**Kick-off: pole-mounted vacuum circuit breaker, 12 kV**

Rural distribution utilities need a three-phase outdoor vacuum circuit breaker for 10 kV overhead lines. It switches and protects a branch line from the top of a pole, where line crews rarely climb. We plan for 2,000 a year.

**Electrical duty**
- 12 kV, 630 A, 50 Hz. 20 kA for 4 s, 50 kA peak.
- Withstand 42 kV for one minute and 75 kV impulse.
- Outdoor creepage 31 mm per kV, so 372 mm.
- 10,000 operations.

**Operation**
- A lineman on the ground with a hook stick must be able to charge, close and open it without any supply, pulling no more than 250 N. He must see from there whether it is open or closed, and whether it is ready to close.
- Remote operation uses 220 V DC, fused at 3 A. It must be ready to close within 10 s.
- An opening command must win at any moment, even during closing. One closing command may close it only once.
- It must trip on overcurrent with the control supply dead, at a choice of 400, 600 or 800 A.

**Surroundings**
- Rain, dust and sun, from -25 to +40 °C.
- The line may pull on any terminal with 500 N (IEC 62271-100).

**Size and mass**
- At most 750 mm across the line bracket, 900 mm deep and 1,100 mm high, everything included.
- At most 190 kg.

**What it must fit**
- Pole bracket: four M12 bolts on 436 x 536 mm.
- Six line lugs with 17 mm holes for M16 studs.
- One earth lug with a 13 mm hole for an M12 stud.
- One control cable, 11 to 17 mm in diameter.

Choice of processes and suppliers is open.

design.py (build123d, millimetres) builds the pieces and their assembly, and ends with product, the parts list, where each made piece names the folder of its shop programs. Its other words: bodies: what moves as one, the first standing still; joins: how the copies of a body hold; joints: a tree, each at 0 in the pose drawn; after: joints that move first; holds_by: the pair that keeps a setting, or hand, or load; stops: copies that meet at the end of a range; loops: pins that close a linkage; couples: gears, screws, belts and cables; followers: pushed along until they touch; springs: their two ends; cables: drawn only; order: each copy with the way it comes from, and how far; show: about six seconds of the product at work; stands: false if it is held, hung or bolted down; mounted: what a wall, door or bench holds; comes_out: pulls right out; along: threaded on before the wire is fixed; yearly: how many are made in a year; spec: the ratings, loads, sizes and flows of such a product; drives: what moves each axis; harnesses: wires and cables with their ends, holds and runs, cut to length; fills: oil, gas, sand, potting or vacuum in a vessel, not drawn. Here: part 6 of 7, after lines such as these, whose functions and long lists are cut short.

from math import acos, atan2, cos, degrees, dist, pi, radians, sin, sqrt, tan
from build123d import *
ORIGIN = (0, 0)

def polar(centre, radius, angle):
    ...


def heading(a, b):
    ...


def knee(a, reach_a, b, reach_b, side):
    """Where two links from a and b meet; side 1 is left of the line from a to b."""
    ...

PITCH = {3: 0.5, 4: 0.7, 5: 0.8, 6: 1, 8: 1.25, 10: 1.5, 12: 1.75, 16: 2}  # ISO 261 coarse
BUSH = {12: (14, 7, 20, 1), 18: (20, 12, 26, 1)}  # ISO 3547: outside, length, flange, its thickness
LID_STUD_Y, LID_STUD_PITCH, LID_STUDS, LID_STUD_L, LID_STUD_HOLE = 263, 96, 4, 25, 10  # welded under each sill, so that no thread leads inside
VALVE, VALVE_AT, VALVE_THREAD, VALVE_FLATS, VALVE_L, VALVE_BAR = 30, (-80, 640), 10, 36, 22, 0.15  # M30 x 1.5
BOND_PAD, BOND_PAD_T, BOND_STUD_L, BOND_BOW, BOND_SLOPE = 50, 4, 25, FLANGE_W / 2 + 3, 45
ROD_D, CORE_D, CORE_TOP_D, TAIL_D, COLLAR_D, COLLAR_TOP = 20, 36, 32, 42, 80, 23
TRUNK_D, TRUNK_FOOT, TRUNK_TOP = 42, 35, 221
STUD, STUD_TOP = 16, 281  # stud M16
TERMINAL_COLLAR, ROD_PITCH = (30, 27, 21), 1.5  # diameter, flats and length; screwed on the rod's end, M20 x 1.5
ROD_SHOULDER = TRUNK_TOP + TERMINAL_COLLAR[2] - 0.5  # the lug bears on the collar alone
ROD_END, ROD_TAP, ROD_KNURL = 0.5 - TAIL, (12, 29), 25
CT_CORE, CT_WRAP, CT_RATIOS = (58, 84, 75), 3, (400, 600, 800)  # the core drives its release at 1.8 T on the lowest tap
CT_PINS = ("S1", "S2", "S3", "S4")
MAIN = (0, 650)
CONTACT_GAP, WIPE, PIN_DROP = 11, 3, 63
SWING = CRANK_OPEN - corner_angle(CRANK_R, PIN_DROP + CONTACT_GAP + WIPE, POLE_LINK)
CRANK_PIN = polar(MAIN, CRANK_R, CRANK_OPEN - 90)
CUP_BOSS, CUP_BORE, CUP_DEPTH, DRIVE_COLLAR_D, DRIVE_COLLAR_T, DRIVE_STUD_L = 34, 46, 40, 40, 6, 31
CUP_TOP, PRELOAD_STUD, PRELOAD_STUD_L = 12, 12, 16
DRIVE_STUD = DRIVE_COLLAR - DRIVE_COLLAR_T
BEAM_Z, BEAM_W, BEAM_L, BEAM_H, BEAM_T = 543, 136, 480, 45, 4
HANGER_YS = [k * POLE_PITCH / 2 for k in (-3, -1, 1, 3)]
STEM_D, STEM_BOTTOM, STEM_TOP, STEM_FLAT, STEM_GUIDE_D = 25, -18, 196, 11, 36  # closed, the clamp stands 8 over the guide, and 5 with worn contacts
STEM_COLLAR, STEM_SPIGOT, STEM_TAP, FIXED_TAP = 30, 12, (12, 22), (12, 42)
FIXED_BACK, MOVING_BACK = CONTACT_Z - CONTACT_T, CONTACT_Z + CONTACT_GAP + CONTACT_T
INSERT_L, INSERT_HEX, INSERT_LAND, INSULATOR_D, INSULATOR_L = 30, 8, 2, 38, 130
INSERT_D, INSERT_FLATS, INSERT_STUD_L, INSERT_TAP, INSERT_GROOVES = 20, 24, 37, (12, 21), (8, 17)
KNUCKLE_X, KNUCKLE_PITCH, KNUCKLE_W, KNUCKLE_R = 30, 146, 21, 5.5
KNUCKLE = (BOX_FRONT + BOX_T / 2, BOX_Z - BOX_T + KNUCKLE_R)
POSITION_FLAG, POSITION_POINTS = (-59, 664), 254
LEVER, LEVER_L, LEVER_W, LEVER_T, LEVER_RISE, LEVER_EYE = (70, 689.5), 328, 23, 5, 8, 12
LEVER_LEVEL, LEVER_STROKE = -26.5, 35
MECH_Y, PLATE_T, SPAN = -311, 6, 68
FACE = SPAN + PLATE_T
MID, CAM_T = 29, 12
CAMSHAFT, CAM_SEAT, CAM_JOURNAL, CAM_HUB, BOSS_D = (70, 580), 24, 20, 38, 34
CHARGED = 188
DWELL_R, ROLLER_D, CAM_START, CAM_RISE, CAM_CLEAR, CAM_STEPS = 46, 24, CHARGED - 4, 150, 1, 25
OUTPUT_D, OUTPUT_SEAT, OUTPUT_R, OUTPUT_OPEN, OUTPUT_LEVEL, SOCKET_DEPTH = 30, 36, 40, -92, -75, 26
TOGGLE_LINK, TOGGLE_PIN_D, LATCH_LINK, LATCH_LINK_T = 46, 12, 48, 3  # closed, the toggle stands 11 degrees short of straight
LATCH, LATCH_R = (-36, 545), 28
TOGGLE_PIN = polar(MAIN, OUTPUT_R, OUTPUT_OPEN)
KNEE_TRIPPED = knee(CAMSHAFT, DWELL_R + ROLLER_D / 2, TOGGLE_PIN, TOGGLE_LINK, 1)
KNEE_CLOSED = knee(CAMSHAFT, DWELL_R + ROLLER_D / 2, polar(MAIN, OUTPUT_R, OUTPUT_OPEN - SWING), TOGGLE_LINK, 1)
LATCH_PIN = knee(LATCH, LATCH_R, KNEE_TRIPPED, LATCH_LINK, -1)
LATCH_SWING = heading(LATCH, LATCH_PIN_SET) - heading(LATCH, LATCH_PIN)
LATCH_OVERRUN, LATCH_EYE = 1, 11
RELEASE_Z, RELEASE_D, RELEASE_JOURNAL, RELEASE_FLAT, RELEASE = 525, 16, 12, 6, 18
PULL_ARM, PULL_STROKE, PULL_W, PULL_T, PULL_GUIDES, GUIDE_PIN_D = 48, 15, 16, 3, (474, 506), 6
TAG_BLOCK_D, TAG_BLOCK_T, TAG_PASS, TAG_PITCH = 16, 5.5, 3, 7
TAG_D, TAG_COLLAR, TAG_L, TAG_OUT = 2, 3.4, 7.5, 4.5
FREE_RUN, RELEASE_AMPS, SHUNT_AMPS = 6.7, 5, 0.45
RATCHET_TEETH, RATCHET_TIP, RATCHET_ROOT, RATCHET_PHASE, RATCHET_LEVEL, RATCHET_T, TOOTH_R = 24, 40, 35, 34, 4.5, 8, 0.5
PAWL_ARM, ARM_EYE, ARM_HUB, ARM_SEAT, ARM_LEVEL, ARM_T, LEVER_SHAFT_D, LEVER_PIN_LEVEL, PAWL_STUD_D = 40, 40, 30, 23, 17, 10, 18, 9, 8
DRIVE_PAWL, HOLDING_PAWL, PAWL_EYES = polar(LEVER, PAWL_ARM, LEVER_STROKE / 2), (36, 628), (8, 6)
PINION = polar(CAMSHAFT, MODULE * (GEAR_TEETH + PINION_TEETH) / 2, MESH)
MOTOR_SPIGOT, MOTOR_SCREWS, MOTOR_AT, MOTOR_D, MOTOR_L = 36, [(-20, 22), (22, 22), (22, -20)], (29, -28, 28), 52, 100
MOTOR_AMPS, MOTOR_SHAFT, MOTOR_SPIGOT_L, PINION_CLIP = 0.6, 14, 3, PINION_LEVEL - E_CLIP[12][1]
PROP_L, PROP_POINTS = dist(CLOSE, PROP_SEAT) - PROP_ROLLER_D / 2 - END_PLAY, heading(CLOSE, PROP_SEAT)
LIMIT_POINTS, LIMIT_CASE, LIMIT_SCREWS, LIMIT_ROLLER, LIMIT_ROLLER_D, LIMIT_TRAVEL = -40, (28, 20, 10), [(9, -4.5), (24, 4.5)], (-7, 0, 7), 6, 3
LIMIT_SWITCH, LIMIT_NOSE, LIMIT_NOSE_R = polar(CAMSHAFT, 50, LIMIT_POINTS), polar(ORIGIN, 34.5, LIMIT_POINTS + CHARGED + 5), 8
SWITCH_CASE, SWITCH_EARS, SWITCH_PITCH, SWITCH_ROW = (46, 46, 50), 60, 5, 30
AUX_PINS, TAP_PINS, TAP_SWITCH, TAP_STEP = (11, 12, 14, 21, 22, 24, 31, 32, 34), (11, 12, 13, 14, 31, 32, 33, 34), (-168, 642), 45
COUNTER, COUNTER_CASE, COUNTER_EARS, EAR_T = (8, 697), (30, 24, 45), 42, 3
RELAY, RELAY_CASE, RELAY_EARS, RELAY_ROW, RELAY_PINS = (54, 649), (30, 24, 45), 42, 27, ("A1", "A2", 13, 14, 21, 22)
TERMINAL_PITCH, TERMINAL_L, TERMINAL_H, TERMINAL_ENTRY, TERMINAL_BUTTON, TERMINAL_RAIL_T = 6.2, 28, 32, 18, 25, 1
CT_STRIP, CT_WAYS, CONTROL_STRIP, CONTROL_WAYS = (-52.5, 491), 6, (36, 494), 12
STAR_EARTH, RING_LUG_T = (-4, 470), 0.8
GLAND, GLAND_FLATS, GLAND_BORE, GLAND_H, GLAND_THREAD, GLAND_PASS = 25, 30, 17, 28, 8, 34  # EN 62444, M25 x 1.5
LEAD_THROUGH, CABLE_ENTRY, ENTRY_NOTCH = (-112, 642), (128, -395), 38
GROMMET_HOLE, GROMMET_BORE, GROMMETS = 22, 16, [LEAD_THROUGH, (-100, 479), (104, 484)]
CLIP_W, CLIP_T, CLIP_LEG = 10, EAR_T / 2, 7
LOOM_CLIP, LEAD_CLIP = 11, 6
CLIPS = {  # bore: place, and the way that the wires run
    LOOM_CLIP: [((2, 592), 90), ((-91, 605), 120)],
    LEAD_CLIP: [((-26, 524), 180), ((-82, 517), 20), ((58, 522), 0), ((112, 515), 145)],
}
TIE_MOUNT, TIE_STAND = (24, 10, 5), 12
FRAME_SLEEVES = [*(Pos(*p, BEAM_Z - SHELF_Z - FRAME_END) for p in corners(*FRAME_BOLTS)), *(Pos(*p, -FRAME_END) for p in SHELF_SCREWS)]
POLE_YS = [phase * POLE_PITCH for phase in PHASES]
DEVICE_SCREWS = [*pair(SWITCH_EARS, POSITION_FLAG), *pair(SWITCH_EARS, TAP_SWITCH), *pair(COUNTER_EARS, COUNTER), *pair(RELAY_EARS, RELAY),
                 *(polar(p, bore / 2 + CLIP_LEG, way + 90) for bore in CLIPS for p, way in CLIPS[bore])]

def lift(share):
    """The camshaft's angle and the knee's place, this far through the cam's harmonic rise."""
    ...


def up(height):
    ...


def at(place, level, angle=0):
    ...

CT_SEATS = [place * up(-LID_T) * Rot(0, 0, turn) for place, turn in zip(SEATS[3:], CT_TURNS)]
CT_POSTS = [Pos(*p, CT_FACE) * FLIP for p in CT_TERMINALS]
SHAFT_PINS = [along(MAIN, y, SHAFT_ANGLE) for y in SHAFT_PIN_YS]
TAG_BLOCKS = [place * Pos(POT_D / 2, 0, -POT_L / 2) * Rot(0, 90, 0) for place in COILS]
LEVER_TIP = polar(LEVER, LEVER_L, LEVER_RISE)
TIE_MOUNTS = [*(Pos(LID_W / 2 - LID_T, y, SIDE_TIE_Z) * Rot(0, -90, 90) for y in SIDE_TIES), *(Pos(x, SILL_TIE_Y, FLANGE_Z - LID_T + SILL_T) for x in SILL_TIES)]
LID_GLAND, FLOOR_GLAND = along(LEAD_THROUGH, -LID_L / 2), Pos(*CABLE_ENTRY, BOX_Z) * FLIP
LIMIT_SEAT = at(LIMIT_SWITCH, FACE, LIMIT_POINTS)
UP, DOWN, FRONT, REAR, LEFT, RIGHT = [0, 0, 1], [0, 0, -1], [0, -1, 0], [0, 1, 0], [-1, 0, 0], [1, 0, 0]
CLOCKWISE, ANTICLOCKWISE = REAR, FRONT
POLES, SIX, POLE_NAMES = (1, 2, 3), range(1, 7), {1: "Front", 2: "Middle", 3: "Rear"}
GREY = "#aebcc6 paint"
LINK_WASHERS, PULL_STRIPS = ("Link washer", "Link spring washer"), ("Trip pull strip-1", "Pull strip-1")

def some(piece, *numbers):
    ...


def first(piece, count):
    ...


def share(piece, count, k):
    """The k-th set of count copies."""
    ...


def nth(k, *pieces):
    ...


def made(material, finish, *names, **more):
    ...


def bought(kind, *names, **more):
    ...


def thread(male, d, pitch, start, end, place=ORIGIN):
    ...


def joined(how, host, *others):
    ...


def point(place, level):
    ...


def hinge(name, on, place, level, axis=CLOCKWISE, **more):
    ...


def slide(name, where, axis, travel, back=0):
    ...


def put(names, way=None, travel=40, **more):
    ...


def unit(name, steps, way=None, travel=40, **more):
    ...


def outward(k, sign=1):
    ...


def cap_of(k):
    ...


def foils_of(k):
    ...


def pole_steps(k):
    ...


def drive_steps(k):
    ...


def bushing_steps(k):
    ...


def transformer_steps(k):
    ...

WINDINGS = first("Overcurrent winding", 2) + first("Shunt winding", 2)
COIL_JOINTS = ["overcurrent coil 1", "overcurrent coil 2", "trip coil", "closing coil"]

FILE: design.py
def coil_steps(k):
    out = list(TAG_BLOCKS[k - 1].z_axis.direction)
    return [*unit(f"coil {k}", [put(f"Coil bobbin-{k}"), put(WINDINGS[k - 1], in_place="wound"), put(f"Coil wrap-{k}", in_place="wound"),
                                put(f"Coil pole-{k}", UP), put(f"Coil pot-{k}", UP, 70),
                                *unit(f"tag block {k}", [put(f"Tag block-{k}"), put(share("Solder tag", 2, k), out, 10)], out, 10),  # moulded round them
                                *unit(f"plunger {k}", [put(f"Coil plunger-{k}"), put(f"Push rod-{k}", UP), put(f"Plunger spring-{k}", UP, 50)], DOWN, 80),
                                put(f"Coil cap-{k}", DOWN)], DOWN),
            put(f"Coil nut-{k}", UP), put(f"Plunger clip-{k}", LEFT, 20)]


def cleat_steps(k):
    """It is set on a gauge strip as thick as the hood's foot."""
    return [*unit(f"cleat {k}", [put(f"Cleat-{k}"), put(f"Clinch nut-{k}", UP, 10)], FRONT), put(f"Cleat screw-{k}", FRONT)]


def roller_unit(name, way, travel=40):
    return unit(f"{name.lower()} roller", [put(f"{name} roller-1"), put(f"{name} bearing-1", FRONT)], way, travel)


TANK_STEPS = [
    put("Tank floor-1"), put(first("Foot rail", 2), DOWN), put(first("Foot pad", 4) + first("Rail gusset", 4), DOWN), put(first("Tub stud", 6), UP),
    put(first("Tank side", 2), UP), put("Tank end-1", FRONT), put("Tank end-2", REAR), put("Dryer pocket-1", UP, 120), put("Tank rim-1", UP),
    put(first("Sling lug", 4), DOWN), put("Label holder-1", RIGHT), put(["Earth stud-1", "Bond pad-1"], LEFT), put("Bond stud-1", LEFT)]

LID_STEPS = [
    put("Lid top-1"), put(first("Beam post", 4), DOWN), put(first("Lifting eye", 2), UP), put("Lid side-1", RIGHT), put("Lid side-2", LEFT), put("Lid front-1", FRONT),
    put("Lid rear-1", REAR), put(first("Lid sill", 2), DOWN), put(first("Mounting boss", 4) + ["Seal housing-1"], FRONT),
    put(first("Sill stud", 2 * LID_STUDS), DOWN), put("Bond pad-2", LEFT), put("Bond stud-2", LEFT),
    put(first("Tie mount", 5), path=[[-10, 0, 0], [0, 0, -60]]), put(some("Tie mount", 6, 7, 8), path=[[0, 0, 2], [0, 40, 0], [0, 0, -90]])]

DASHPOT_STEPS = [
    put("Dashpot cylinder-1"), put("Dashpot spring-1", UP, 60),
    *unit("piston", [put("Dashpot piston-1"), put("Check disc-1", DOWN), put("Check pin-1", DOWN)], UP), put("Cap seal-1", UP),
    *unit("dashpot cap", [put("Dashpot cap-1"), put("Rod seal-1", UP)], UP)]

BEAM_STEPS = [
    put("Pole beam-1"), put(first("Shaft hanger", 4), UP), put(first("Hanger screw", 8), DOWN),
    *(put(nth(k, "Hanger bearing", "Hanger bearing ring"), REAR if y < 0 else FRONT, 25) for k, y in enumerate(HANGER_YS, 1)),
    put(first("Cup guide", 3), DOWN), *(step for k in POLES for step in unit(f"pole {k}", pole_steps(k), DOWN)),
    put(first("Frame bolt", 12), UP), put(first("Frame washer", 12), DOWN, 20), put(first("Frame nut", 12), DOWN, 20),
    *(step for k in POLES for step in unit(f"pole drive {k}", drive_steps(k), UP, 220)), *unit("dashpot", DASHPOT_STEPS, UP), put("Dashpot screw-1", DOWN),
    put(first("Shaft shim", 2), UP, 60), put("Shaft collar-1", UP, 60),
    *unit("dashpot lever", [put("Dashpot lever-1"), put("Dashpot roller-1", REAR), put("Dashpot stud-1", REAR)], UP, 60),
    put("Main shaft-1", FRONT, 480), put(first("Shaft pin", 5), list(SHAFT_PINS[0].y_axis.direction), 60)]

TOGGLE_STEPS = [
    put("Output shaft-1"), put("Output crank-1", FRONT, 70), put(["Fork pin-1", "Opening pin-1"], FRONT), put(["Interlock pin-1", "Toggle pin-1"], REAR, 70),
    put("Toggle link-1", REAR, 50), *unit("pinned latch link", [put("Latch link-1"), put(first("Knee pin", 2), REAR)], REAR, 70),
    *roller_unit("Knee", FRONT, 70), put("Link spacer-1", FRONT, 70),
    *unit("latch", [put("Latch shaft-1"), put("Latch-1", FRONT, 60), put("Latch clip-1", LEFT, 30), put(["Latch stop-1", "Peg 20-1"], REAR, 50)], FRONT, 100),
    put(["Toggle link-2", "Link spacer-2"], FRONT, 60), put("Latch link-2", FRONT, 60), put(first("Toggle clip", 2), RIGHT, 20)]

PLATE_BEARINGS = "Bearing boss", "Output bearing", "Lever bush", "Trip bearing"

REAR_FITTINGS = [*nth(1, *PLATE_BEARINGS), *some("Small bush", 1, 3), "Holding pawl stud-1", "Paddle stop-1", *some("Peg 16", 3, 4), *some("Peg 25", 3, 4)]
FRONT_FITTINGS = [*nth(2, *PLATE_BEARINGS), *some("Small bush", 2, 4), *first("Spindle bush", 2), *first("Peg 30", 3)]

FRONT_PLATE_STEPS = [
    put("Front plate-1"), put([*FRONT_FITTINGS, "Output bearing ring-2", "Trip bearing ring-2"], REAR),
    put("Needle bearing-2", REAR), put(first("Grommet", 3), FRONT), put([*PULL_STRIPS], REAR), put(first("Guide pin", 4) + first("Peg 25", 2), REAR),
    *unit("position spindle", [put("Position spindle-1"), put("Position fork-1", REAR)], REAR, 120), put("Spindle clip-1", UP, 20),
    *unit("motor", [put(["Motor case-1", "Motor shaft-1"]), *unit("pinion", [put("Pinion-1"), put("Roller clutch-1", REAR)], REAR), put("Pinion clip-1", LEFT)], FRONT),
    put(first("Motor screw", 3), REAR)]

MECHANISM_STEPS = [
    put("Rear plate-1"), put([*REAR_FITTINGS, "Output bearing ring-1", "Trip bearing ring-1"], FRONT),
    *unit("interlock", [put("Interlock lever-1"), put("Peg 20-2", FRONT)], FRONT), put(some("Guide pin", 5, 6), FRONT), put("Return spring-5", FRONT, 20),
    put("Needle bearing-1", FRONT), put("Box back-1", REAR, 170), put("Clinch nut-5", UP, 10), put("Cable gland-1", DOWN), put("Gland nut-1", UP, 15), put("Gland plug-1", DOWN),
    put([*first("Pillar", 4), "Spring pillar-1", "Spring anchor-1"], FRONT), put(first("Pillar washer", 5), REAR), put(first("Pillar screw", 5), REAR), put("Buffer-1", FRONT, 70),
    *unit("trip coils", [put("Trip bracket-1"), put("Clinch nut-6", RIGHT, 10), *(step for k in (1, 2, 3) for step in coil_steps(k))], FRONT, 160),
    *unit("closing coil", [put("Closing bracket-1"), *coil_steps(4)], FRONT, 160), put(first("Bracket screw", 4), FRONT),
    *(step for k in (1, 2) for step in cleat_steps(k)),
    put("Holding pawl-1", FRONT), put("Pawl clip-2", LEFT, 15), put("Peg 16-2", FRONT),
    *unit("pawl arm", [put("Pawl arm-1"), put("Pawl hub-1", REAR), put("Lever stop-1", REAR), put("Drive pawl stud-1", REAR), put("Drive pawl-1", REAR), put("Pawl clip-1", RIGHT, 15),
                       put(["Peg 30-4", "Peg 16-1"], FRONT)], FRONT, 100),
    *unit("lever", [put("Lever shaft-1"), put("Charging lever-1", REAR)], REAR, 110), put("Cross pin-2", UP),
    *unit("toggle", TOGGLE_STEPS, FRONT, 160), *unit("latch buffer", [put("Buffer pin-1"), put("Latch buffer-1", FRONT, 70)], FRONT, 80),
    *unit("half shaft", [put("Half shaft-1"), put("Trip paddle-1", UP), put(share("Paddle screw", 2, 1), UP)], FRONT, 160),
    *unit("closing shaft", [put("Closing shaft-1"), put("Closing paddle-1", UP), put(share("Paddle screw", 2, 2), UP)], FRONT, 160),
    put(["Trip spring-1", "Return spring-1"], path=[[0, -2, 0], [2, 0, 0], [0, -15, 0]]), put("Return spring-4", FRONT, 20),
    *unit("camshaft", [put("Camshaft-1"), put("Camshaft key-1", RIGHT), put("Cam-1", REAR, 70), put("Ratchet wheel-1", REAR), put("Gear wheel-1", FRONT, 60),
                       *roller_unit("Prop", FRONT), put("Roller stud-1", FRONT)], FRONT, 160),
    put("Closing prop-1", FRONT), put("Prop screw-1", path=[[12 * sin(radians(PROP_POINTS)), 0, -12 * cos(radians(PROP_POINTS))], [0, -100, 0]]),
    *unit("front plate", FRONT_PLATE_STEPS, FRONT, 130), put(share("Pillar washer", 5, 2), FRONT), put(share("Pillar screw", 5, 2), FRONT),
    *(step for k in (3, 4) for step in cleat_steps(k)), put("Cleat-5", FRONT), put("Cleat screw-5", FRONT), put("Rib screw-1", LEFT),
    put(first("Slot cover", 2), DOWN), put(first("Slot cover screw", 4), DOWN),
    put(first("Opening spring", 2), UP), put("Reset spring-2", path=[[-20, 0, 45], [-170, 0, 0]]),
    put("Reset spring-1", UP, 12), put("Return spring-2", LEFT, 12), put("Return spring-3", RIGHT),
    *unit("charge pointer drive", [put("Charge spindle-1"), put("Charge rocker-1", FRONT, 90), put("Eccentric strap-1", REAR), put("Rocker pin-1", REAR)], FRONT, 60),
    put("Spindle clip-2", UP, 50),
    *unit("spring crank", [put("Spring crank-1"), put("Hook pin-1", FRONT)], FRONT), put("Cross pin-1", DOWN),
    *roller_unit("Hook", FRONT), put("Hook clip-1", LEFT, 20), put("Closing spring-1", FRONT, 70),
    put(["Auxiliary switch-1", "Auxiliary rotor-1"], FRONT, 100), put(["Tap switch-1", "Tap knob-1"], FRONT), put(["Limit switch-1", "Limit button-1"], FRONT),
    put(["Counter-1", "Lockout relay-1", "Control terminals-1", "CT terminals-1"], FRONT), put(first("Loom clip", 2) + first("Lead clip", 4), FRONT), put("Earth lock washer-1", FRONT),
    put([*first("Device screw", len(DEVICE_SCREWS)), *first("Limit screw", 2), *first("Rail screw", 4), "Earth screw-1"], FRONT)]

HOOD_STEPS = [
    put("Box hood-1"), put("Box roof-1", UP), put("Seal backing-1", DOWN), put("Roof seal-1", DOWN), put(first("Spindle grommet", 2), FRONT),
    put(["Position label-1", "Rating label-1"], FRONT), put(first("Label rivet", 8), FRONT),
    put("Service flap-1", path=[[0, -0.9, 0], [0, 0, -70]], turn={"at": [KNUCKLE_X, *KNUCKLE], "axis": RIGHT, "angle": 90})]

PAST_THE_SILL = [[0, 0, -1], [0, 14, 0], [0, 0, -160]]
MOUNT_PATHS = [*([[0, -22, 0], [side * 60, 0, 0]] for side in (-1, -1, 1)), [[0, -180, 0]]]
BREAKER_STEPS = [
    put("@lid"), *unit("beam", BEAM_STEPS, path=PAST_THE_SILL), put(first("Beam bolt", 4), DOWN),  # tightened once the output shaft has lined the beam up
    put(["Shaft seal-1", "Weather ring-1", "Lid gland-1"], FRONT),
    put("Valve seal-1", REAR), put("Relief valve-1", REAR),
    *(step for k in SIX for step in bushing_steps(k)), *(step for k in POLES for step in transformer_steps(k)),
    *(put(f"Bushing sheds-{k}", outward(k), 270) for k in SIX),
    *(put(f"{POLE_NAMES[k]} bar-1", outward(k + 3, -1), 45) for k in POLES), put(first("Bar washer", 3), DOWN), put(first("Bar bolt", 3), DOWN),
    *(put(f"{piece}-{k}", outward(k, -1)) for k in SIX for piece in (*LINK_WASHERS, "Tail bolt")),
    *(put(f"Tail boot-{k}", outward(k, -1), 50) for k in SIX), put(first("Stem boot", 3), DOWN),
    *unit("mechanism", MECHANISM_STEPS, FRONT, 80),
    *(put(f"Mounting {piece}-{k}", path=path) for k, path in enumerate(MOUNT_PATHS, 1) for piece in ("washer", "bolt"))]


def wire_end(copy, by, place, out, row, pins, pitch):
    """Wire ends in a row about a place; a pin named None stays free."""
    spots = {str(pin): Vector(place) + Vector(row) * pitch * (k - (len(pins) - 1) / 2) for k, pin in enumerate(pins) if pin}
    return {"on": copy, "by": by, "at": list(sum(spots.values()) / len(spots)), "out": out, "row": row, "pins": {pin: list(spot) for pin, spot in spots.items()}}


def only(pins, *wired):
    return [pin if pin in wired else None for pin in pins]


def strip_end(copy, centre, ways, out, *wired):
    entries = point((centre[0], centre[1] + out[2] * TERMINAL_L / 2), FACE + TERMINAL_ENTRY)
    return wire_end(copy, "ferrule", entries, out, RIGHT, only(range(1, ways + 1), *wired), TERMINAL_PITCH)


def coil_end(k):
    """The leads are soldered to the tags and sleeved on the bench, and go in with the coil."""
    place = TAG_BLOCKS[k - 1] * up(TAG_BLOCK_T + TAG_OUT)
    return wire_end(f"Solder tag-{2 * k}", "solder", place.position, list(place.z_axis.direction), UP, (1, 2), TAG_PITCH) | {"after": f"Coil cap-{k}"}


def transformer_end(k, *wired):
    place = CT_SEATS[k - 1]
    posts = {pin: (place * post).position for pin, post in zip(CT_PINS, CT_POSTS) if pin in wired}
    return {"on": f"CT casing-{k}", "by": "ring M4", "at": list(sum(posts.values()) / len(posts)), "out": list(-place.y_axis.direction), "row": list(-place.z_axis.direction),
            "pins": {pin: list(post) for pin, post in posts.items()}}


def switch_end(copy, centre, pins):
    return wire_end(copy, "ferrule", point(polar(centre, SWITCH_CASE[0] / 2, 0), FACE + SWITCH_ROW), RIGHT, UP, pins, SWITCH_PITCH)


def hold(place, level, way, **by):
    x, z = polar(ORIGIN, 1, way)
    return {**by, "at": point(place, level), "along": [x, 0, z]}


def clip(bore, k):
    place, way = CLIPS[bore][k - 1]
    return hold(place, FACE + CLIP_T + bore / 2, way, by=f"{'Loom' if bore == LOOM_CLIP else 'Lead'} clip-{k}")


CONTROL_ROW, CT_ROW = ("Control terminals-1", CONTROL_STRIP, CONTROL_WAYS), ("CT terminals-1", CT_STRIP, CT_WAYS)
PLUS, MINUS, SWITCHED, STAR = "1.5 mm2 brown", "1.5 mm2 blue", "1.5 mm2 black", "2.5 mm2 black"
PHASE_WIRES = {1: "2.5 mm2 red", 2: "2.5 mm2 green", 3: "2.5 mm2 yellow"}
COIL_LEADS = {colour: f"1.5 mm2 {colour} silicone" for colour in ("black", "blue", "red", "yellow")}

HARNESSES = [
    {"name": "Control", "after": "Earth screw-1",
     "ends": {"x1": strip_end(*CONTROL_ROW, UP, *range(1, 9)), "trip": coil_end(3), "close": coil_end(4),
              "aux": switch_end("Auxiliary switch-1", POSITION_FLAG, only(AUX_PINS, 11, 12, 14, 21, 24, 31, 32, 34)),
              "relay": wire_end("Lockout relay-1", "ferrule", point(polar(RELAY, RELAY_CASE[0] / 2, 180), FACE + RELAY_ROW), LEFT, FRONT, RELAY_PINS, SWITCH_PITCH),
              "counter": wire_end("Counter-1", "lead", point(polar(COUNTER, COUNTER_CASE[1] / 2, -90), FACE + SWITCH_ROW), DOWN, RIGHT, (1, 2), 4)},
     "holds": {"foot": hold((12, 556), 82, 105), "riser": clip(LOOM_CLIP, 1), "head": hold((2, 640), 96, 90), **{f"c{k}": clip(LEAD_CLIP, k) for k in (1, 2, 3)}},
     "runs": [["x1", 48, "foot", 38, "riser", 53, "head", 45, "aux"], ["head", 48, "counter"], ["head", 42, "relay"], ["foot", 54, "c1", 58, "c2", 80, "trip"],
              ["foot", 63, "c3", 100, point(GROMMETS[2], FACE + 6), "close"]],
     "wires": [["TRIP", "x1.1", "aux.21", PLUS, SHUNT_AMPS], ["TRIP COIL", "aux.24", "trip.1", COIL_LEADS["black"], SHUNT_AMPS],
               ["TRIP RETURN", "trip.2", "x1.2", COIL_LEADS["blue"], SHUNT_AMPS],
               ["SIGNAL", "x1.3", "aux.31", PLUS, 0.1], ["OPEN", "aux.32", "x1.4", SWITCHED, 0.1], ["CLOSED", "aux.34", "x1.5", SWITCHED, 0.1],
               ["CLOSED", "aux.34", "counter.1", SWITCHED, 0.01], ["SIGNAL RETURN", "counter.2", "relay.A2", MINUS, 0.01],
               ["CLOSE", "x1.7", "aux.11", PLUS, SHUNT_AMPS], ["CLOSE IF OPEN", "aux.12", "relay.21", SWITCHED, SHUNT_AMPS],
               ["CLOSING COIL", "relay.22", "close.1", COIL_LEADS["black"], SHUNT_AMPS], ["CLOSE RETURN", "close.2", "x1.8", COIL_LEADS["blue"], SHUNT_AMPS],
               ["LOCK OUT", "aux.14", "relay.A1", SWITCHED, 0.01], ["CLOSE", "aux.11", "relay.13", PLUS, 0.01], ["LOCK OUT", "relay.14", "aux.14", SWITCHED, 0.01],
               ["SIGNAL RETURN", "relay.A2", "x1.6", MINUS, 0.02]]},
    {"name": "Motor", "after": "Earth screw-1",
     "ends": {"x1": strip_end(*CONTROL_ROW, UP, 9, 10, 11),
              "motor": wire_end("Motor case-1", "lead", (at(PINION, FACE) * Pos(MOTOR_AT) * Pos(0, -MOTOR_L)).position, DOWN, RIGHT, (1, 2), 4),
              "limit": wire_end("Limit switch-1", "spade 4.8", point(polar(LIMIT_SWITCH, LIMIT_CASE[0], LIMIT_POINTS), FACE + LIMIT_CASE[2] / 2),
                                list(LIMIT_SEAT.x_axis.direction), list(LIMIT_SEAT.y_axis.direction), (1, 2, 4), 7)},
     "holds": {"fork": hold((128, 499), 82, -45), "c4": clip(LEAD_CLIP, 4)},
     "runs": [["x1", 70, "c4", 24, "fork", 55, point((143, 491), 82), point((152, 504), 80), "limit"], ["fork", 68, "motor"]],
     "wires": [["CLOSE RETURN", "x1.9", "limit.4", SWITCHED, SHUNT_AMPS], ["MOTOR", "x1.10", "motor.1", PLUS, MOTOR_AMPS],
               ["MOTOR RETURN", "motor.2", "limit.2", SWITCHED, MOTOR_AMPS], ["RETURN", "limit.1", "x1.11", MINUS, MOTOR_AMPS]]},
    *({"name": f"Overcurrent {k}", "after": "Earth screw-1",
       "ends": {"x2": strip_end(*CT_ROW, DOWN, line, star), "coil": coil_end(k)},
       "runs": [["x2", *way, "coil"]],
       "wires": [[f"CT{phase}", f"x2.{line}", "coil.1", COIL_LEADS[colour], RELEASE_AMPS], ["STAR", f"x2.{star}", "coil.2", COIL_LEADS["black"], RELEASE_AMPS]]}
      for k, phase, colour, line, star, way in ((1, 1, "red", 1, 2, [95, *(point(GROMMETS[1], level) for level in (FACE + 4, SPAN - 2))]),
                                                (2, 3, "yellow", 6, 5, [100, point((-76, 467), 101)]))),
    {"name": "Star earth", "after": "Earth screw-1",
     "ends": {"x2": strip_end(*CT_ROW, DOWN, 4), "earth": {"on": "Front plate-1", "by": "ring M4", "at": point(STAR_EARTH, FACE), "out": LEFT, "row": FRONT}},
     "runs": [["x2", 52, "earth"]],
     "wires": [["PE", "x2.4", "earth.1", "2.5 mm2 green-yellow"]]},
    {"name": "Transformers", "after": "Mounting bolt-4",
     "ends": {"x2": strip_end(*CT_ROW, UP, *SIX), "taps": switch_end("Tap switch-1", TAP_SWITCH, TAP_PINS),
              "ct1": transformer_end(1, *CT_PINS), "ct2": transformer_end(2, "S1", "S4"), "ct3": transformer_end(3, *CT_PINS)},
     "holds": {**{f"t{k}": {"tie": f"Tie mount-{k}", "at": list((place * up(TIE_STAND)).position), "along": list(place.x_axis.direction)} for k, place in enumerate(TIE_MOUNTS, 1)},
               "gland": {"by": "Lid gland-1", "at": list((LID_GLAND * up(GLAND_H / 2)).position), "along": FRONT},
               "fork": {"at": point(LEAD_THROUGH, FACE + 10), "along": FRONT}, "drop": clip(LOOM_CLIP, 2)},
     "runs": [["ct3", 95, "t1", 91, "t2", 81, "t3", 61, "t4", 59, "t5", 95, "t6", 86, "t7", 86, "t8", 140, list((LID_GLAND * up(-25)).position),
               "gland", 103, "fork", 45, "drop", 103, "x2"],
              ["ct2", 135, "t4"], ["ct1", 130, "t8"], ["fork", 37, "taps"]],
     "wires": [*([f"CT{k}", f"ct{k}.S1", f"x2.{line}", PHASE_WIRES[k], RELEASE_AMPS] for k, line in zip(POLES, (1, 3, 6))),
               *([f"CT{k} {ratio} A", f"ct{k}.S{n}", f"taps.{k}{n}", PHASE_WIRES[k], RELEASE_AMPS] for k in (1, 3) for n, ratio in enumerate(CT_RATIOS, 2)),
               *(["STAR", source, f"x2.{way}", STAR, RELEASE_AMPS] for source, way in (("taps.11", 2), ("ct2.S4", 4), ("taps.31", 5)))]},
]


def shaft_turn(knee_place):
    return OUTPUT_OPEN - heading(MAIN, knee(MAIN, OUTPUT_R, knee_place, TOGGLE_LINK, -1))


def collapse(share):
    """Main shaft and latch, once the knee's roller has run this far down the cam's dwell."""
    start, end = (heading(CAMSHAFT, place) % 360 for place in (KNEE_CLOSED, KNEE_TRIPPED))
    place = polar(CAMSHAFT, DWELL_R + ROLLER_D / 2, start + share * (end - start))
    return {"main shaft": max(shaft_turn(place), 0), "latch": max(heading(LATCH, knee(LATCH, LATCH_R, place, LATCH_LINK, -1)) - heading(LATCH, LATCH_PIN), 0)}


CLOSING_STROKE = [{"camshaft": turn, "main shaft": max(shaft_turn(place), 0), "latch": LATCH_SWING} for turn, place in (lift(k / CAM_STEPS) for k in range(1, CAM_STEPS + 1))]
OPENING_STROKE = [collapse(k / 12) for k in range(1, 13)]
FLAP_TURNS = 4320

product = {
    "name": "Outdoor 12 kV pole-mounted vacuum circuit breaker",
    "yearly": 2000,
    "pieces": {
        **made("mild steel S235", GREY, "Tank floor", "Tank side", "Tank end", "Tank rim", "Foot rail", "Foot pad", "Rail gusset", "Sling lug", "Label holder",
               "Dryer pocket", "Lid side", "Lid front", "Lid rear", "Lid sill", "Beam post", "Mounting boss", "Seal housing"),
        **made("structural steel S355", GREY, "Lifting eye"),
        **made("stainless steel 304", GREY, "Lid top"),  # non-magnetic round the bushings
        **made("stainless steel 304", "stainless steel", "Earth stud", "Bond pad", "Box back", "Slot cover", "Box hood", "Box roof", "Seal backing", "Service flap"),
        **made("aluminium 5052-H32", "#bd3b4c paint", "Side label"),
        **made("aluminium 5052-H32", "#00795a paint", "Position label"),
        **made("aluminium 5052-H32", "#3a3340 paint", "Rating label"),
        **made("aluminium 5052-H32", "#fbdc10 paint", "Pointer"),
        **made("SMC", "#d9d4c3 plastic", "Phase tub"),
        **made("rubber EPDM", "black rubber", "Lid gasket", "Seat gasket"),
        **made("foam", "black rubber", "Roof seal"),
        **made("rubber NBR", "black rubber", "Buffer"),
        **made("rubber PU", "#c98a2b plastic", "Latch buffer"),  # 90 Shore A
        **made("copper ETP", "tin", *(f"{name} bar" for name in POLE_NAMES.values()), "Bonding strap", "Tail pad"),
        **made("copper ETP", "tin", "Bushing rod",
               threads=[thread(True, ROD_D, ROD_PITCH, ROD_SHOULDER, TRUNK_TOP + 1), thread(True, STUD, PITCH[STUD], STUD_TOP, ROD_SHOULDER + 2),
                        thread(False, ROD_TAP[0], PITCH[ROD_TAP[0]], ROD_END, ROD_END + ROD_TAP[1])]),
        **made("copper ETP", "tin", "Terminal collar", threads=[thread(False, ROD_D, ROD_PITCH, 0, TERMINAL_COLLAR[2])]),
        **made("copper ETP", "silver", "Stem clamp"),
        **made("copper ETP", "tin", *(f"{name} foil link" for name in POLE_NAMES.values()), flexible=True),
        **made("cast epoxy", "#7d3326 plastic", "Bushing core", "CT casing", "Pole frame", "Insulating rod"),
        **made("silicone HTV", "#bf3a3f plastic", "Bushing sheds"),
        **made("silicone", "#d9263f plastic", "Red cap", folder="terminal_cap"),
        **made("silicone", "#008553 plastic", "Green cap", folder="terminal_cap"),
        **made("silicone", "#fbe80c plastic", "Yellow cap", folder="terminal_cap"),
        **made("silicone", "#bf3a3f plastic", "Tail boot", "Stem boot"),
        **made("aluminium A380", GREY, "Bushing cover"),
        **made("grain-oriented electrical steel", "dark grey paint", "CT core"),
        **made("copper winding", "copper", "CT winding", "Overcurrent winding", "Shunt winding"),
        **made("insulation winding", "#d9d4c3 plastic", "Coil wrap"),
        **made("mild steel S235", "zinc steel", "Shaft hanger", "Position spindle", "Charge spindle", "Charge rocker", "Eccentric strap"),
        **made("structural steel S355", "zinc steel", "Lever ring", set=True),  # each ring is closed in its eye, and its butt TIG-welded and touched up
        **made("structural steel S355", "yellow zinc steel", "Pull ring", set=True),
        **made("structural steel S355", "zinc steel", "Pole link", "Toggle link", "Latch link", "Output shaft", "Output crank", "Spring crank",
               "Charging lever", "Lever shaft", "Pawl hub", "Pawl arm", "Lever stop", "Dashpot lever", "Interlock lever", "Cleat",
               "Pole beam", "Rear plate", "Front plate", "Trip paddle", "Closing paddle", "Trip pull strip", "Pull strip", "Trip bracket", "Closing bracket"),
        **made("steel C45", "zinc steel", "Pole crank", "Spring cup", "Spring anchor", "Spring pillar", "Latch shaft", "Closing shaft", "Opening pin", "Dashpot cylinder"),
        **made("steel C45", "zinc steel", "Drive rod",
               threads=[thread(True, 12, 1.75, DRIVE_STUD - DRIVE_STUD_L, DRIVE_STUD - 3), thread(True, PRELOAD_STUD, 1.75, CUP_TOP + PRELOAD_STUD_L, CUP_TOP + 2.5)]),
        **made("steel C45", "blackened steel", "Main shaft", "Gear wheel", "Pinion"),
        **made("alloy steel 42CrMo4", "blackened steel", "Pole pin", "Toggle pin", "Drive pawl stud", "Holding pawl stud", "Dashpot piston"),
        **made("case-hardening steel 16MnCr5", "blackened steel", "Camshaft", "Cam", "Ratchet wheel", "Drive pawl", "Holding pawl", "Latch", "Half shaft", "Closing prop",
               "Knee pin", "Roller stud", "Dashpot stud"),
        **made("case-hardening steel 16MnCr5", "zinc steel", "Hook pin"),
        **made("bearing steel 100Cr6", "blackened steel", "Knee roller", "Prop roller", "Dashpot roller", "Hook roller"),
        **made("free-cutting steel 11SMnPb30", "blackened steel", "Check pin"),
        **made("stainless spring steel 301", "stainless steel", "Check disc"),
        **made("free-cutting steel 11SMnPb30", "zinc steel", "Pillar", "Buffer pin", "Bearing boss", "Link spacer", "Guide pin", "Rocker pin", "Coil pot", "Coil cap"),
        **made("stainless steel 430", "stainless steel", "Coil pole", "Coil plunger"),  # magnetic, with small eddy currents
        **made("stainless steel 304", "stainless steel", "Plunger spring"),  # non-magnetic in the working gap
        **made("free-cutting steel 11SMnPb30", "zinc steel", "Rod stud", threads=[thread(True, 12, 1.75, -INSERT_HEX - INSERT_STUD_L, -INSERT_HEX - 3)]),
        **made("free-cutting steel 11SMnPb30", "zinc steel", "Rod socket", threads=[thread(False, 12, 1.75, 0, INSERT_TAP[1])]),
        **made("spring steel", "blackened steel", "Contact spring", "Closing spring", "Opening spring", "Reset spring", "Return spring", "Trip spring", "Dashpot spring"),
        **made("phosphor bronze", "bronze", "Position fork"),
        **made("brass C360", "brass", "Spindle bush", "CT terminal", "Push rod", "Dashpot cap"),
        **made("acetal (POM)", "white plastic", "Cup guide", "Stem guide"),
        **made("PPS-GF40", "black plastic", "Coil bobbin"),  # it guides the plunger inside a winding that is always warm
        **made("PBT-GF30 V0", "black plastic", "Tag block"),
        **made("ceramic Al2O3", "white ceramic", "Ceramic"),
        **made("stainless steel 304L", "stainless steel", "Fixed end cap", "Vapour shield", "End shield", "Bellows shield"),
        **made("nickel alloy Kovar", "stainless steel", "Seal ring", "Moving end cap"),
        **made("stainless steel 316L", "stainless steel", "Bellows"),
        **made("copper OFHC", "copper", "Fixed stem", "Shield ring"),
        **made("copper OFHC", "copper", "Moving stem", threads=[thread(False, 12, 1.75, STEM_TOP - MOVING_BACK, STEM_TOP - MOVING_BACK - STEM_TAP[1])]),
        **made("copper-chromium contact", "copper", "Fixed contact", "Moving contact"),

        # Screws and nuts with no spring washer, lock washer or lock nut are set in thread-locking compound, save those of hood, flap and terminals
        **bought("ISO4017 M8x25", "Lid bolt"),
        **bought("ISO4017 M8x35", "Frame bolt"),
        **bought("ISO4017 M10x20", "Mounting bolt"),
        **bought("ISO4017 M10x25", "Beam bolt"),
        **bought("ISO4017 M12x40", "Tail bolt"),
        **bought("ISO4017 M12x50", "Bar bolt"),
        **bought("ISO4762 M5x8", "Bracket screw", "Cleat screw"),
        **bought("ISO4762 M6x16", "Motor screw"),
        **bought("ISO4762 M8x12", "Dashpot screw"),
        **bought("ISO4762 M8x16", "Pillar screw"),
        **bought("ISO4762 M8x20", "Hanger screw"),
        **bought("ISO4762 M8x25", "Cover screw"),
        **bought("ISO4762 M8x30", "Shelf screw"),
        **bought("ISO4762 M8x35", "Clamp screw"),
        **bought("ISO4762 M8x45", "CT screw"),
        **bought("ISO4026 M4x5", "Prop screw"),
        **bought("TAPPING 2.9x6.5", "Slot cover screw"),
        **bought("TAPPING 4.2x9.5", "Label screw"),
        **bought("ISO7045 M3x16", "Limit screw"),
        **bought("ISO7045 M4x6", "Rail screw"),
        **bought("ISO7045 M4x8", "Pointer screw", "Device screw", "CT terminal screw", "Earth screw"),
        **bought("ISO7045 M4x10", "Paddle screw"),
        **bought("ISO7045 M5x8", "Flap screw"),
        **bought("ISO7045 M5x10", "Hood screw", "Rib screw"),
        **bought("ISO4032 M8", "Lid nut", "Sill nut", "Tub nut", "Frame nut"),
        **bought("ISO4032 M12", "Earth nut", "Preload nut"),
        **bought("ISO4032 M12", "Bond nut", finish="stainless steel"),
        **bought("ISO4032 M16", "Terminal nut", finish="brass"),
        **bought("ISO4035 M10x1", "Coil nut"),
        **bought("ISO4035 M12", "Rod lock nut"),
        **bought("ISO7089 M8", "Lid washer", "Sill washer", "Tub washer", "CT washer", "Pillar washer"),
        **bought("ISO7089 M10", "Mounting washer"),
        **bought("ISO7089 M12", "Earth washer", "Preload washer"),
        **bought("ISO7089 M16", "Terminal washer", finish="brass"),
        **{name: {"bought": f"conical spring washer DIN 6796 {d}", "material": "spring steel", "finish": "zinc steel"}
           for name, d in (("Frame washer", 8), ("Shelf washer", 8), ("Bar washer", 12), ("Link spring washer", 12))},
        **bought("conical spring washer DIN 6796 12, stainless", "Bond washer", material="stainless spring steel 301", finish="stainless steel"),
        **bought("conical contact washer NF E 25-511 M 16, stainless", "Terminal spring washer", material="stainless spring steel 301", finish="stainless steel"),
        **bought("serrated lock washer DIN 6798 A 4.3", "Earth lock washer", material="spring steel", finish="zinc steel"),
        **bought("large washer ISO 7093, 4.3 x 12 x 1", "Pointer washer", material="stainless steel 304", finish="stainless steel"),
        **bought("large washer ISO 7093, 13 x 37 x 3", "Link washer", material="steel", finish="zinc steel"),
        **bought("shim ring DIN 988 25 x 35 x 1", "Shaft shim", material="steel", finish="steel"),
        **bought("slotted spring pin ISO 8752 6 x 30", "Cross pin", material="spring steel", finish="blackened steel"),
        **bought("ISO2338 6x35", "Fork pin", "Interlock pin"),
        **bought("hardened dowel pin ISO 8734 10 x 40", "Latch stop", material="bearing steel 100Cr6", finish="steel"),
        **bought("grooved pin ISO 8740 10 x 14", "Paddle stop", material="steel", finish="zinc steel"),
        **bought("slotted spring pin ISO 8752 8 x 40", "Shaft pin", material="spring steel", finish="blackened steel"),
        **bought("DIN6799 3.2", "Plunger clip"),
        **bought("DIN6799 6", "Pawl clip"),
        **bought("DIN6799 8", "Pole clip", "Toggle clip", "Spindle clip"),
        **bought("DIN6799 10", "Hook clip"),
        **bought("DIN6799 12", "Latch clip", "Pinion clip"),
        **bought("ORING 10x2", "Rod seal", material="rubber NBR"),
        **bought("sealing ring DIN 7603 A 27 x 32", "Cap seal", material="copper", finish="copper"),
        **bought("CLINCH M5", "Clinch nut"),
        **bought("RIVET 2.5x2.5", "Label rivet"),
        **bought("pressure relief valve M30 x 1.5, opens at 0.15 bar", "Relief valve", material="stainless steel 304", finish="stainless steel", grams=110,
                 threads=[thread(True, VALVE, 1.5, 0, -VALVE_THREAD)]),
        **bought("sealing ring DIN 7603 A 30 x 36", "Valve seal", material="copper", finish="copper"),
        **bought("barrier gland M25 x 1.5, IP68, with sealing compound", "Lid gland", material="brass", finish="nickel", threads=[thread(True, GLAND, 1.5, 0, -GLAND_THREAD)]),
        **bought("cable gland M25 x 1.5 for 11 to 17 mm, IP68", "Cable gland", material="PA6", finish="grey plastic", threads=[thread(True, GLAND, 1.5, 0, -GLAND_THREAD)]),
        **bought("gland lock nut M25 x 1.5", "Gland nut", material="PA6", finish="grey plastic", threads=[thread(False, GLAND, 1.5, 0, 5)]),
        **bought("sealing plug 17 for cable glands", "Gland plug", material="PA6", finish="grey plastic"),
        **bought("grommet 16 x 22 x 6", "Grommet", material="rubber EPDM", finish="black rubber"),
        **bought("grommet 10 x 14 x 1.5", "Spindle grommet", material="rubber EPDM", finish="black rubber"),
        **bought("cable clip, P form, 11", "Loom clip", material="PA6", finish="white plastic"),
        **bought("cable clip, P form, 6", "Lead clip", material="PA6", finish="white plastic"),
        **bought("weld-on cable tie mount", "Tie mount", material="mild steel S235", finish=GREY),
        **bought("weld stud ISO 13918 M8 x 16", "Tub stud", material="mild steel S235", finish="steel", threads=[thread(True, 8, 1.25, 16, 2)]),
        **{name: {"bought": f"weld stud ISO 13918 M{d} x {length}", "material": "stainless steel 304", "finish": "stainless steel", "threads": [thread(True, d, PITCH[d], length, 2)]}
           for name, d, length in (("Sill stud", 8, LID_STUD_L), ("Bond stud", 12, BOND_STUD_L))},
        **bought("spacer sleeve 12 x 8.4 x 4", "Gasket stop", material="stainless steel 304", finish="stainless steel"),
        **bought("headed compression limiter for M8, knurled, 14 x 14", "Frame sleeve", material="steel", finish="zinc steel"),
        **bought("desiccant bag DIN 55473, 4 units", "Dryer", material="fabric", finish="white fabric", grams=140),
        **bought("getter strip, Zr-V-Fe on stainless, 6 x 20", "Getter", material="stainless steel 304L", finish="blackened steel"),
        **bought("turret solder terminal with knurled shank, 2 x 7.5", "Solder tag", material="brass", finish="tin"),
        **{f"Peg {n}": {"bought": f"grooved pin with neck DIN 1469 5 x {n}", "material": "steel", "finish": "zinc steel"} for n in (16, 20, 25, 30)},
        **bought("parallel key DIN 6885 A 8 x 7 x 56", "Camshaft key", material="steel C45", finish="steel"),
        **bought("shaft collar DIN 705 B 25", "Shaft collar", material="steel", finish="zinc steel"),
        **bought("radial shaft seal with dust lip DIN 3760 AS 30 x 40 x 7", "Shaft seal", material="rubber NBR", finish="black rubber"),
        **bought("V-ring VA 50", "Weather ring", material="rubber EPDM", finish="black rubber"),
        **bought("drawn-cup needle bearing HK2010", "Needle bearing", material="steel", finish="steel", grams=12),
        **bought("drawn-cup needle bearing HK1210", "Hook bearing", material="steel", finish="steel", grams=5),
        **bought("drawn-cup needle bearing HK0908", "Prop bearing", material="steel", finish="steel", grams=3),
        **bought("full-complement drawn-cup needle bearing HN1010", "Knee bearing", material="steel", finish="steel", grams=5),
        **bought("flanged ball bearing F6905-2RS", "Hanger bearing", "Hanger bearing ring", material="steel", finish="steel"),
        **bought("flanged ball bearing F6906-2RS", "Output bearing", "Output bearing ring", material="steel", finish="steel"),
        **bought("flanged ball bearing F6801-2RS", "Trip bearing", "Trip bearing ring", material="steel", finish="steel"),
        **bought("drawn-cup roller clutch with two bearing rows HFL1426, 17 N m", "Roller clutch", material="steel", finish="steel", grams=20),
        **{name: {"bought": f"flanged wrapped plain bush ISO 3547 {d} x {BUSH[d][0]} x {BUSH[d][1]}", "material": "bronze", "finish": "bronze"}
           for name, d in (("Lever bush", LEVER_SHAFT_D), ("Small bush", RELEASE_JOURNAL))},
        # Switched off, the motor runs on against the prop: its clutch slips, and its gears, which must not lock themselves, spring back.
        **bought("bevel gear motor 220 V DC 70 W, 20 rpm, with slip clutch at 12 N m", "Motor case", material="steel", finish="black paint", grams=1450,
                 threads=[thread(False, 6, 1, 0, 12, p) for p in MOTOR_SCREWS]),
        **bought("bevel gear motor 220 V DC 70 W, 20 rpm, with slip clutch at 12 N m", "Motor shaft", material="steel", finish="steel", grams=55),
        **bought("rotary auxiliary switch, 3 changeover contacts, 220 V 10 A", "Auxiliary switch", material="bakelite", finish="black plastic", grams=160),
        **bought("rotary auxiliary switch, 3 changeover contacts, 220 V 10 A", "Auxiliary rotor", material="bakelite", finish="white plastic", grams=40),
        **bought("rotary step switch, 2 poles, 3 detents, make before break, 20 A", "Tap switch", material="bakelite", finish="black plastic", grams=150),
        **bought("rotary step switch, 2 poles, 3 detents, make before break, 20 A", "Tap knob", material="bakelite", finish="red plastic", grams=50),
        **bought("roller plunger limit switch with blow-out magnet, changeover at 1.1 of 3 mm, 220 V DC 2 A", "Limit switch", material="bakelite", finish="black plastic", grams=8),
        **bought("roller plunger limit switch with blow-out magnet, changeover at 1.1 of 3 mm, 220 V DC 2 A", "Limit button", material="steel", finish="steel", grams=2),
        **bought("electromagnetic operation counter 220 V 2 W", "Counter", material="ABS", finish="black plastic", grams=60),
        **bought("anti-pumping relay 220 V DC 2 W, 10 ms, 1 make and 1 break contact, 220 V DC 1 A", "Lockout relay", material="PC", finish="grey plastic", grams=50),
        **bought("push-in rail terminal strip 12-way, 500 V 32 A, ways 8 and 9 bridged, ways 6 and 11 bridged, way 12 earthed by its foot", "Control terminals",
                 material="PA6", finish="grey plastic", grams=110),
        **bought("push-in rail terminal strip 6-way, 500 V 32 A, ways 2 to 5 bridged", "CT terminals", material="PA6", finish="grey plastic", grams=65),
    },
    "bodies": {
        "frame": [],
        "camshaft": nth(1, "Camshaft", "Camshaft key", "Cam", "Ratchet wheel", "Gear wheel", "Roller stud", "Prop roller", "Prop bearing", "Spring crank", "Cross pin",
                        "Hook pin", "Hook roller", "Hook bearing", "Hook clip"),
        "pinion": nth(1, "Motor shaft", "Roller clutch", "Pinion", "Pinion clip"),
        "lever": nth(1, "Charging lever", "Lever shaft", "Pawl hub", "Pawl arm", "Lever stop", "Drive pawl stud", "Pawl clip") + ["Cross pin-2", "Peg 30-4"],
        "lever ring": ["Lever ring-1"],
        "drive pawl": ["Drive pawl-1", "Peg 16-1"],
        "holding pawl": ["Holding pawl-1", "Peg 16-2"],
        "main shaft": [*nth(1, "Main shaft", "Output shaft", "Output crank", "Fork pin", "Opening pin", "Interlock pin", "Shaft collar", "Dashpot lever", "Dashpot roller"),
                       "Dashpot stud-1", *first("Pole crank", 3), *first("Shaft pin", 5), *first("Shaft shim", 2), *first("Hanger bearing ring", 4), *first("Output bearing ring", 2)],
        "dashpot": ["Dashpot piston-1", "Check pin-1"],
        "check disc": ["Check disc-1"],
        "interlock": ["Interlock lever-1", "Peg 20-2"],
        "toggle": first("Toggle link", 2) + ["Toggle pin-1"],
        "latch link": first("Latch link", 2) + first("Link spacer", 2) + first("Knee pin", 2) + first("Toggle clip", 2) + ["Knee roller-1", "Knee bearing-1"],
        "latch": nth(1, "Latch", "Latch shaft", "Latch clip", "Latch stop") + ["Peg 20-1"],
        "half shaft": nth(1, "Half shaft", "Trip paddle") + share("Paddle screw", 2, 1) + first("Trip bearing ring", 2),
        "closing shaft": nth(1, "Closing shaft", "Closing paddle", "Closing prop", "Prop screw") + share("Paddle screw", 2, 2),
        "trip pull": [PULL_STRIPS[0], "Peg 25-1"],
        "closing pull": [PULL_STRIPS[1], "Peg 25-2"],
        "trip ring": ["Pull ring-1"],
        "closing ring": ["Pull ring-2"],
        **{name: nth(k, "Coil plunger", "Push rod", "Plunger clip") for k, name in enumerate(COIL_JOINTS, 1)},
        **{f"pole links {k}": [copy for n in (k, k + 3) for copy in nth(n, "Pole link", "Pole pin", "Pole clip")] for k in POLES},
        **{f"cup {k}": [f"Spring cup-{k}"] for k in POLES},
        **{f"contact {k}": nth(k, "Drive rod", "Preload washer", "Preload nut", "Rod lock nut", "Rod socket", "Insulating rod", "Rod stud", "Stem clamp", "Clamp screw",
                               "Moving stem", "Bellows shield", "Moving contact") + nth(k + 6, *LINK_WASHERS) for k in POLES},
        "position pointer": nth(1, "Position spindle", "Position fork", "Auxiliary rotor", "Spindle clip", "Pointer", "Pointer washer", "Pointer screw"),

        "charge pointer": nth(1, "Charge spindle", "Charge rocker", "Rocker pin") + nth(2, "Spindle clip", "Pointer", "Pointer washer", "Pointer screw"),
        "strap": ["Eccentric strap-1"],
        "limit button": ["Limit button-1"],
        "tap knob": ["Tap knob-1"],
        "flap": ["Service flap-1"],
        "flap screw": ["Flap screw-1"],
    },
    "joins": [
        # MIG seams on tank and lid, TIG on the box and the small shafts
        *joined("weld", "Tank floor-1", *first("Tank side", 2), *first("Tank end", 2), *first("Foot rail", 2), *first("Rail gusset", 4), *first("Tub stud", 6)),
        *joined("weld", "Tank rim-1", *first("Tank side", 2), *first("Tank end", 2), *first("Sling lug", 4)),
        *joined("weld", "Tank side-1", *first("Tank end", 2), "Label holder-1"),
        *joined("weld", "Tank side-2", *first("Tank end", 2), "Earth stud-1", "Bond pad-1"),
        *joined("weld", "Foot rail-1", *some("Foot pad", 1, 4), *share("Rail gusset", 2, 1)),
        *joined("weld", "Foot rail-2", *some("Foot pad", 2, 3), *share("Rail gusset", 2, 2)),
        ["Dryer pocket-1", "Tank end-2", "weld"],
        ["Dryer-1", "Dryer pocket-1", "rests"],
        *joined("weld", "Lid top-1", *first("Lid side", 2), "Lid front-1", "Lid rear-1", *first("Lifting eye", 2), *first("Beam post", 4)),
        *joined("weld", "Lid front-1", *first("Lid side", 2), "Lid sill-2", *first("Mounting boss", 4), "Seal housing-1"),
        *([sill, side, "weld"] for sill in first("Lid sill", 2) for side in first("Lid side", 2)),  # these fill the bends' grooves, and are ground flush for the gasket
        *joined("weld", "Lid side-1", *first("Tie mount", 5)),
        ["Bond pad-2", "Lid side-2", "weld"],
        *([*nth(k, "Bond stud", "Bond pad"), "weld"] for k in (1, 2)),
        *(join for k in (1, 2) for join in joined("weld", f"Lid sill-{k}", *share("Sill stud", LID_STUDS, k))),
        *joined("weld", "Lid sill-2", *some("Tie mount", 6, 7, 8)),
        *joined("weld", "Lid rear-1", *first("Lid side", 2), "Lid sill-1"),
        *([f"{a}-1", f"{b}-1", "weld"] for a, b in (("Box roof", "Box hood"), ("Output crank", "Output shaft"), ("Hook pin", "Spring crank"), ("Charging lever", "Lever shaft"),
                                                    ("Pawl arm", "Pawl hub"), ("Lever stop", "Pawl arm"), ("Lever stop", "Pawl hub"), ("Charge rocker", "Charge spindle"))),
        ["Position fork-1", "Position spindle-1", "braze"],
        ["Seal backing-1", "Box roof-1", "weld"],
        *joined("glue", "Roof seal-1", "Box roof-1", "Seal backing-1"),
        *([*nth(k, "Tail pad", "Bushing rod"), "solder"] for k in SIX),  # silver-brazed by torch, so that the stud at the other end stays hard
        *([*nth(k, "Bushing core", insert), "overmould"] for k in SIX for insert in ("Bushing rod", "Tail pad")),
        *([*nth(k, "Bushing sheds", "Bushing core"), "glue"] for k in SIX),  # RTV silicone on primer
        *([cap_of(k), f"Bushing rod-{k}", "press"] for k in SIX),
        *([*nth(k, "Tail boot", "Tail bolt"), "glue"] for k in SIX),  # RTV silicone
        *([*nth(k, "Stem boot", "Bar bolt"), "glue"] for k in POLES),
        *([*nth(k, a, b), "overmould"] for k in POLES for a, b in (("CT casing", "CT winding"), ("Insulating rod", "Rod stud"), ("Insulating rod", "Rod socket"))),
        *(join for k in POLES for join in (
            *joined("braze", f"Fixed end cap-{k}", *nth(k, "Fixed stem", "End shield", "Seal ring")), [*nth(k, "Ceramic", "Seal ring"), "braze"],
            *joined("braze", f"Shield ring-{k}", *some("Ceramic", k, k + 3), f"Vapour shield-{k}"),
            *joined("braze", f"Moving end cap-{k}", *nth(k + 3, "Ceramic", "End shield"), f"Bellows-{k}"),
            *joined("braze", f"Moving stem-{k}", *nth(k, "Moving contact", "Bellows shield")),
            [*nth(k, "Fixed contact", "Fixed stem"), "braze"], [*nth(k, "Getter", "Fixed end cap"), "weld"],  # spot weld
            [*nth(k, "Stem guide", "Moving end cap"), "snap"],
            [*nth(k, "CT winding", "CT core"), "glue"])),  # wound on, and soaked by the casing's resin
        *(join for k in POLES for join in joined("overmould", f"CT casing-{k}", *share("CT terminal", len(CT_PINS), k))),
        *(join for k in POLES for join in joined("overmould", f"Pole frame-{k}", *share("Frame sleeve", len(FRAME_SLEEVES), k))),
        *(join for k in POLES for join in joined("press", f"Pole link-{k}", *some("Pole pin", k, k + 3))),
        *([a, b, "weld"] for k in POLES for a, b in zip(foils_of(k), foils_of(k)[1:])),  # press-welded at the two eyes, loose between them
        *joined("press", "Toggle pin-1", *first("Toggle link", 2)),
        *joined("press", "Latch link-1", *first("Knee pin", 2)),
        *([*nth(k, "Hanger bearing", "Shaft hanger"), "press"] for k in (1, 2, 3, 4)),
        *([f"{name} bearing-1", f"{name} roller-1", "press"] for name in ("Knee", "Prop", "Hook")),
        ["Check pin-1", "Dashpot piston-1", "press"],
        *joined("press", "Main shaft-1", *first("Shaft pin", 5)),
        *joined("press", "Seal housing-1", "Shaft seal-1", "Weather ring-1"),
        ["Buffer-1", "Pillar-4", "press"],
        ["Latch buffer-1", "Buffer pin-1", "press"],
        ["Gland plug-1", "Cable gland-1", "press"],
        *joined("press", "Rear plate-1", *REAR_FITTINGS, *some("Guide pin", 5, 6)),
        *joined("press", "Front plate-1", *FRONT_FITTINGS, *first("Guide pin", 4)),
        *([*nth(k, "Needle bearing", "Bearing boss"), "press"] for k in (1, 2)),
        *([f"Peg 25-{k}", strip, "press"] for k, strip in enumerate(PULL_STRIPS, 1)),
        *joined("press", "Camshaft-1", *nth(1, "Cam", "Ratchet wheel", "Gear wheel")),
        *joined("press", "Pawl arm-1", "Drive pawl stud-1", "Peg 30-4"),
        *joined("press", "Output crank-1", "Fork pin-1", "Opening pin-1", "Interlock pin-1"),
        *joined("press", "Latch-1", "Latch shaft-1", "Latch stop-1", "Peg 20-1"),
        *joined("press", "Roller clutch-1", "Pinion-1", "Motor shaft-1"),  # the rollers grip the shaft one way only
        ["Dashpot stud-1", "Dashpot lever-1", "press"],
        ["Peg 20-2", "Interlock lever-1", "press"],
        *([*nth(k, "Clinch nut", "Cleat"), "press"] for k in (1, 2, 3, 4)),
        ["Clinch nut-6", "Trip bracket-1", "press"],
        *([a, b, "press"] for a, b in (("Roller stud-1", "Gear wheel-1"), ("Cross pin-1", "Spring crank-1"), ("Cross pin-2", "Pawl hub-1"),
                                       ("Peg 16-1", "Drive pawl-1"), ("Peg 16-2", "Holding pawl-1"), ("Rocker pin-1", "Charge rocker-1"), ("Clinch nut-5", "Box back-1"))),
        *([*nth(k, a, b), "press"] for k in (1, 2, 3, 4) for a, b in (("Coil cap", "Coil pot"), ("Push rod", "Coil plunger"))),
        *([winding, f"Coil {piece}-{k}", "glue"] for k, winding in enumerate(WINDINGS, 1) for piece in ("bobbin", "wrap")),  # varnish
        *([*nth(k, "Tag block", "Coil pot"), "glue"] for k in (1, 2, 3, 4)),  # epoxy
        *(join for k in (1, 2, 3, 4) for join in joined("overmould", f"Tag block-{k}", *share("Solder tag", 2, k))),
    ],
    "joints": [
        hinge("camshaft", "frame", CAMSHAFT, MID, after={"closing pull": PULL_STROKE}),
        hinge("pinion", "frame", PINION, FACE),
        hinge("lever", "frame", LEVER, MID, range=[0, LEVER_STROKE]),
        hinge("lever ring", "lever", LEVER_TIP, LEVER_LEVEL + LEVER_T / 2, slack=True),
        hinge("drive pawl", "lever", DRIVE_PAWL, RATCHET_LEVEL + RATCHET_T / 2, ANTICLOCKWISE, range=[-2, LEVER_STROKE + 6]),
        hinge("holding pawl", "frame", HOLDING_PAWL, RATCHET_LEVEL + RATCHET_T / 2, ANTICLOCKWISE, range=[-1, 12]),
        hinge("latch", "frame", LATCH, MID, ANTICLOCKWISE, range=[0, LATCH_SWING + LATCH_OVERRUN],
              after={"trip pull": PULL_STROKE, "camshaft": CHARGED, "main shaft": 0}),
        hinge("main shaft", "frame", MAIN, MID, range=[0, SWING], after={"closing pull": PULL_STROKE, "camshaft": CHARGED + 14, "latch": LATCH_SWING}),
        hinge("toggle", "main shaft", TOGGLE_PIN, MID),
        hinge("latch link", "latch", LATCH_PIN, MID),
        *(hinge(f"pole links {k}", "main shaft", CRANK_PIN, MECH_Y - y) for k, y in zip(POLES, POLE_YS)),
        *(slide(f"cup {k}", [0, y, BEAM_Z], DOWN, CONTACT_GAP + WIPE + 0.2) for k, y in zip(POLES, POLE_YS)),
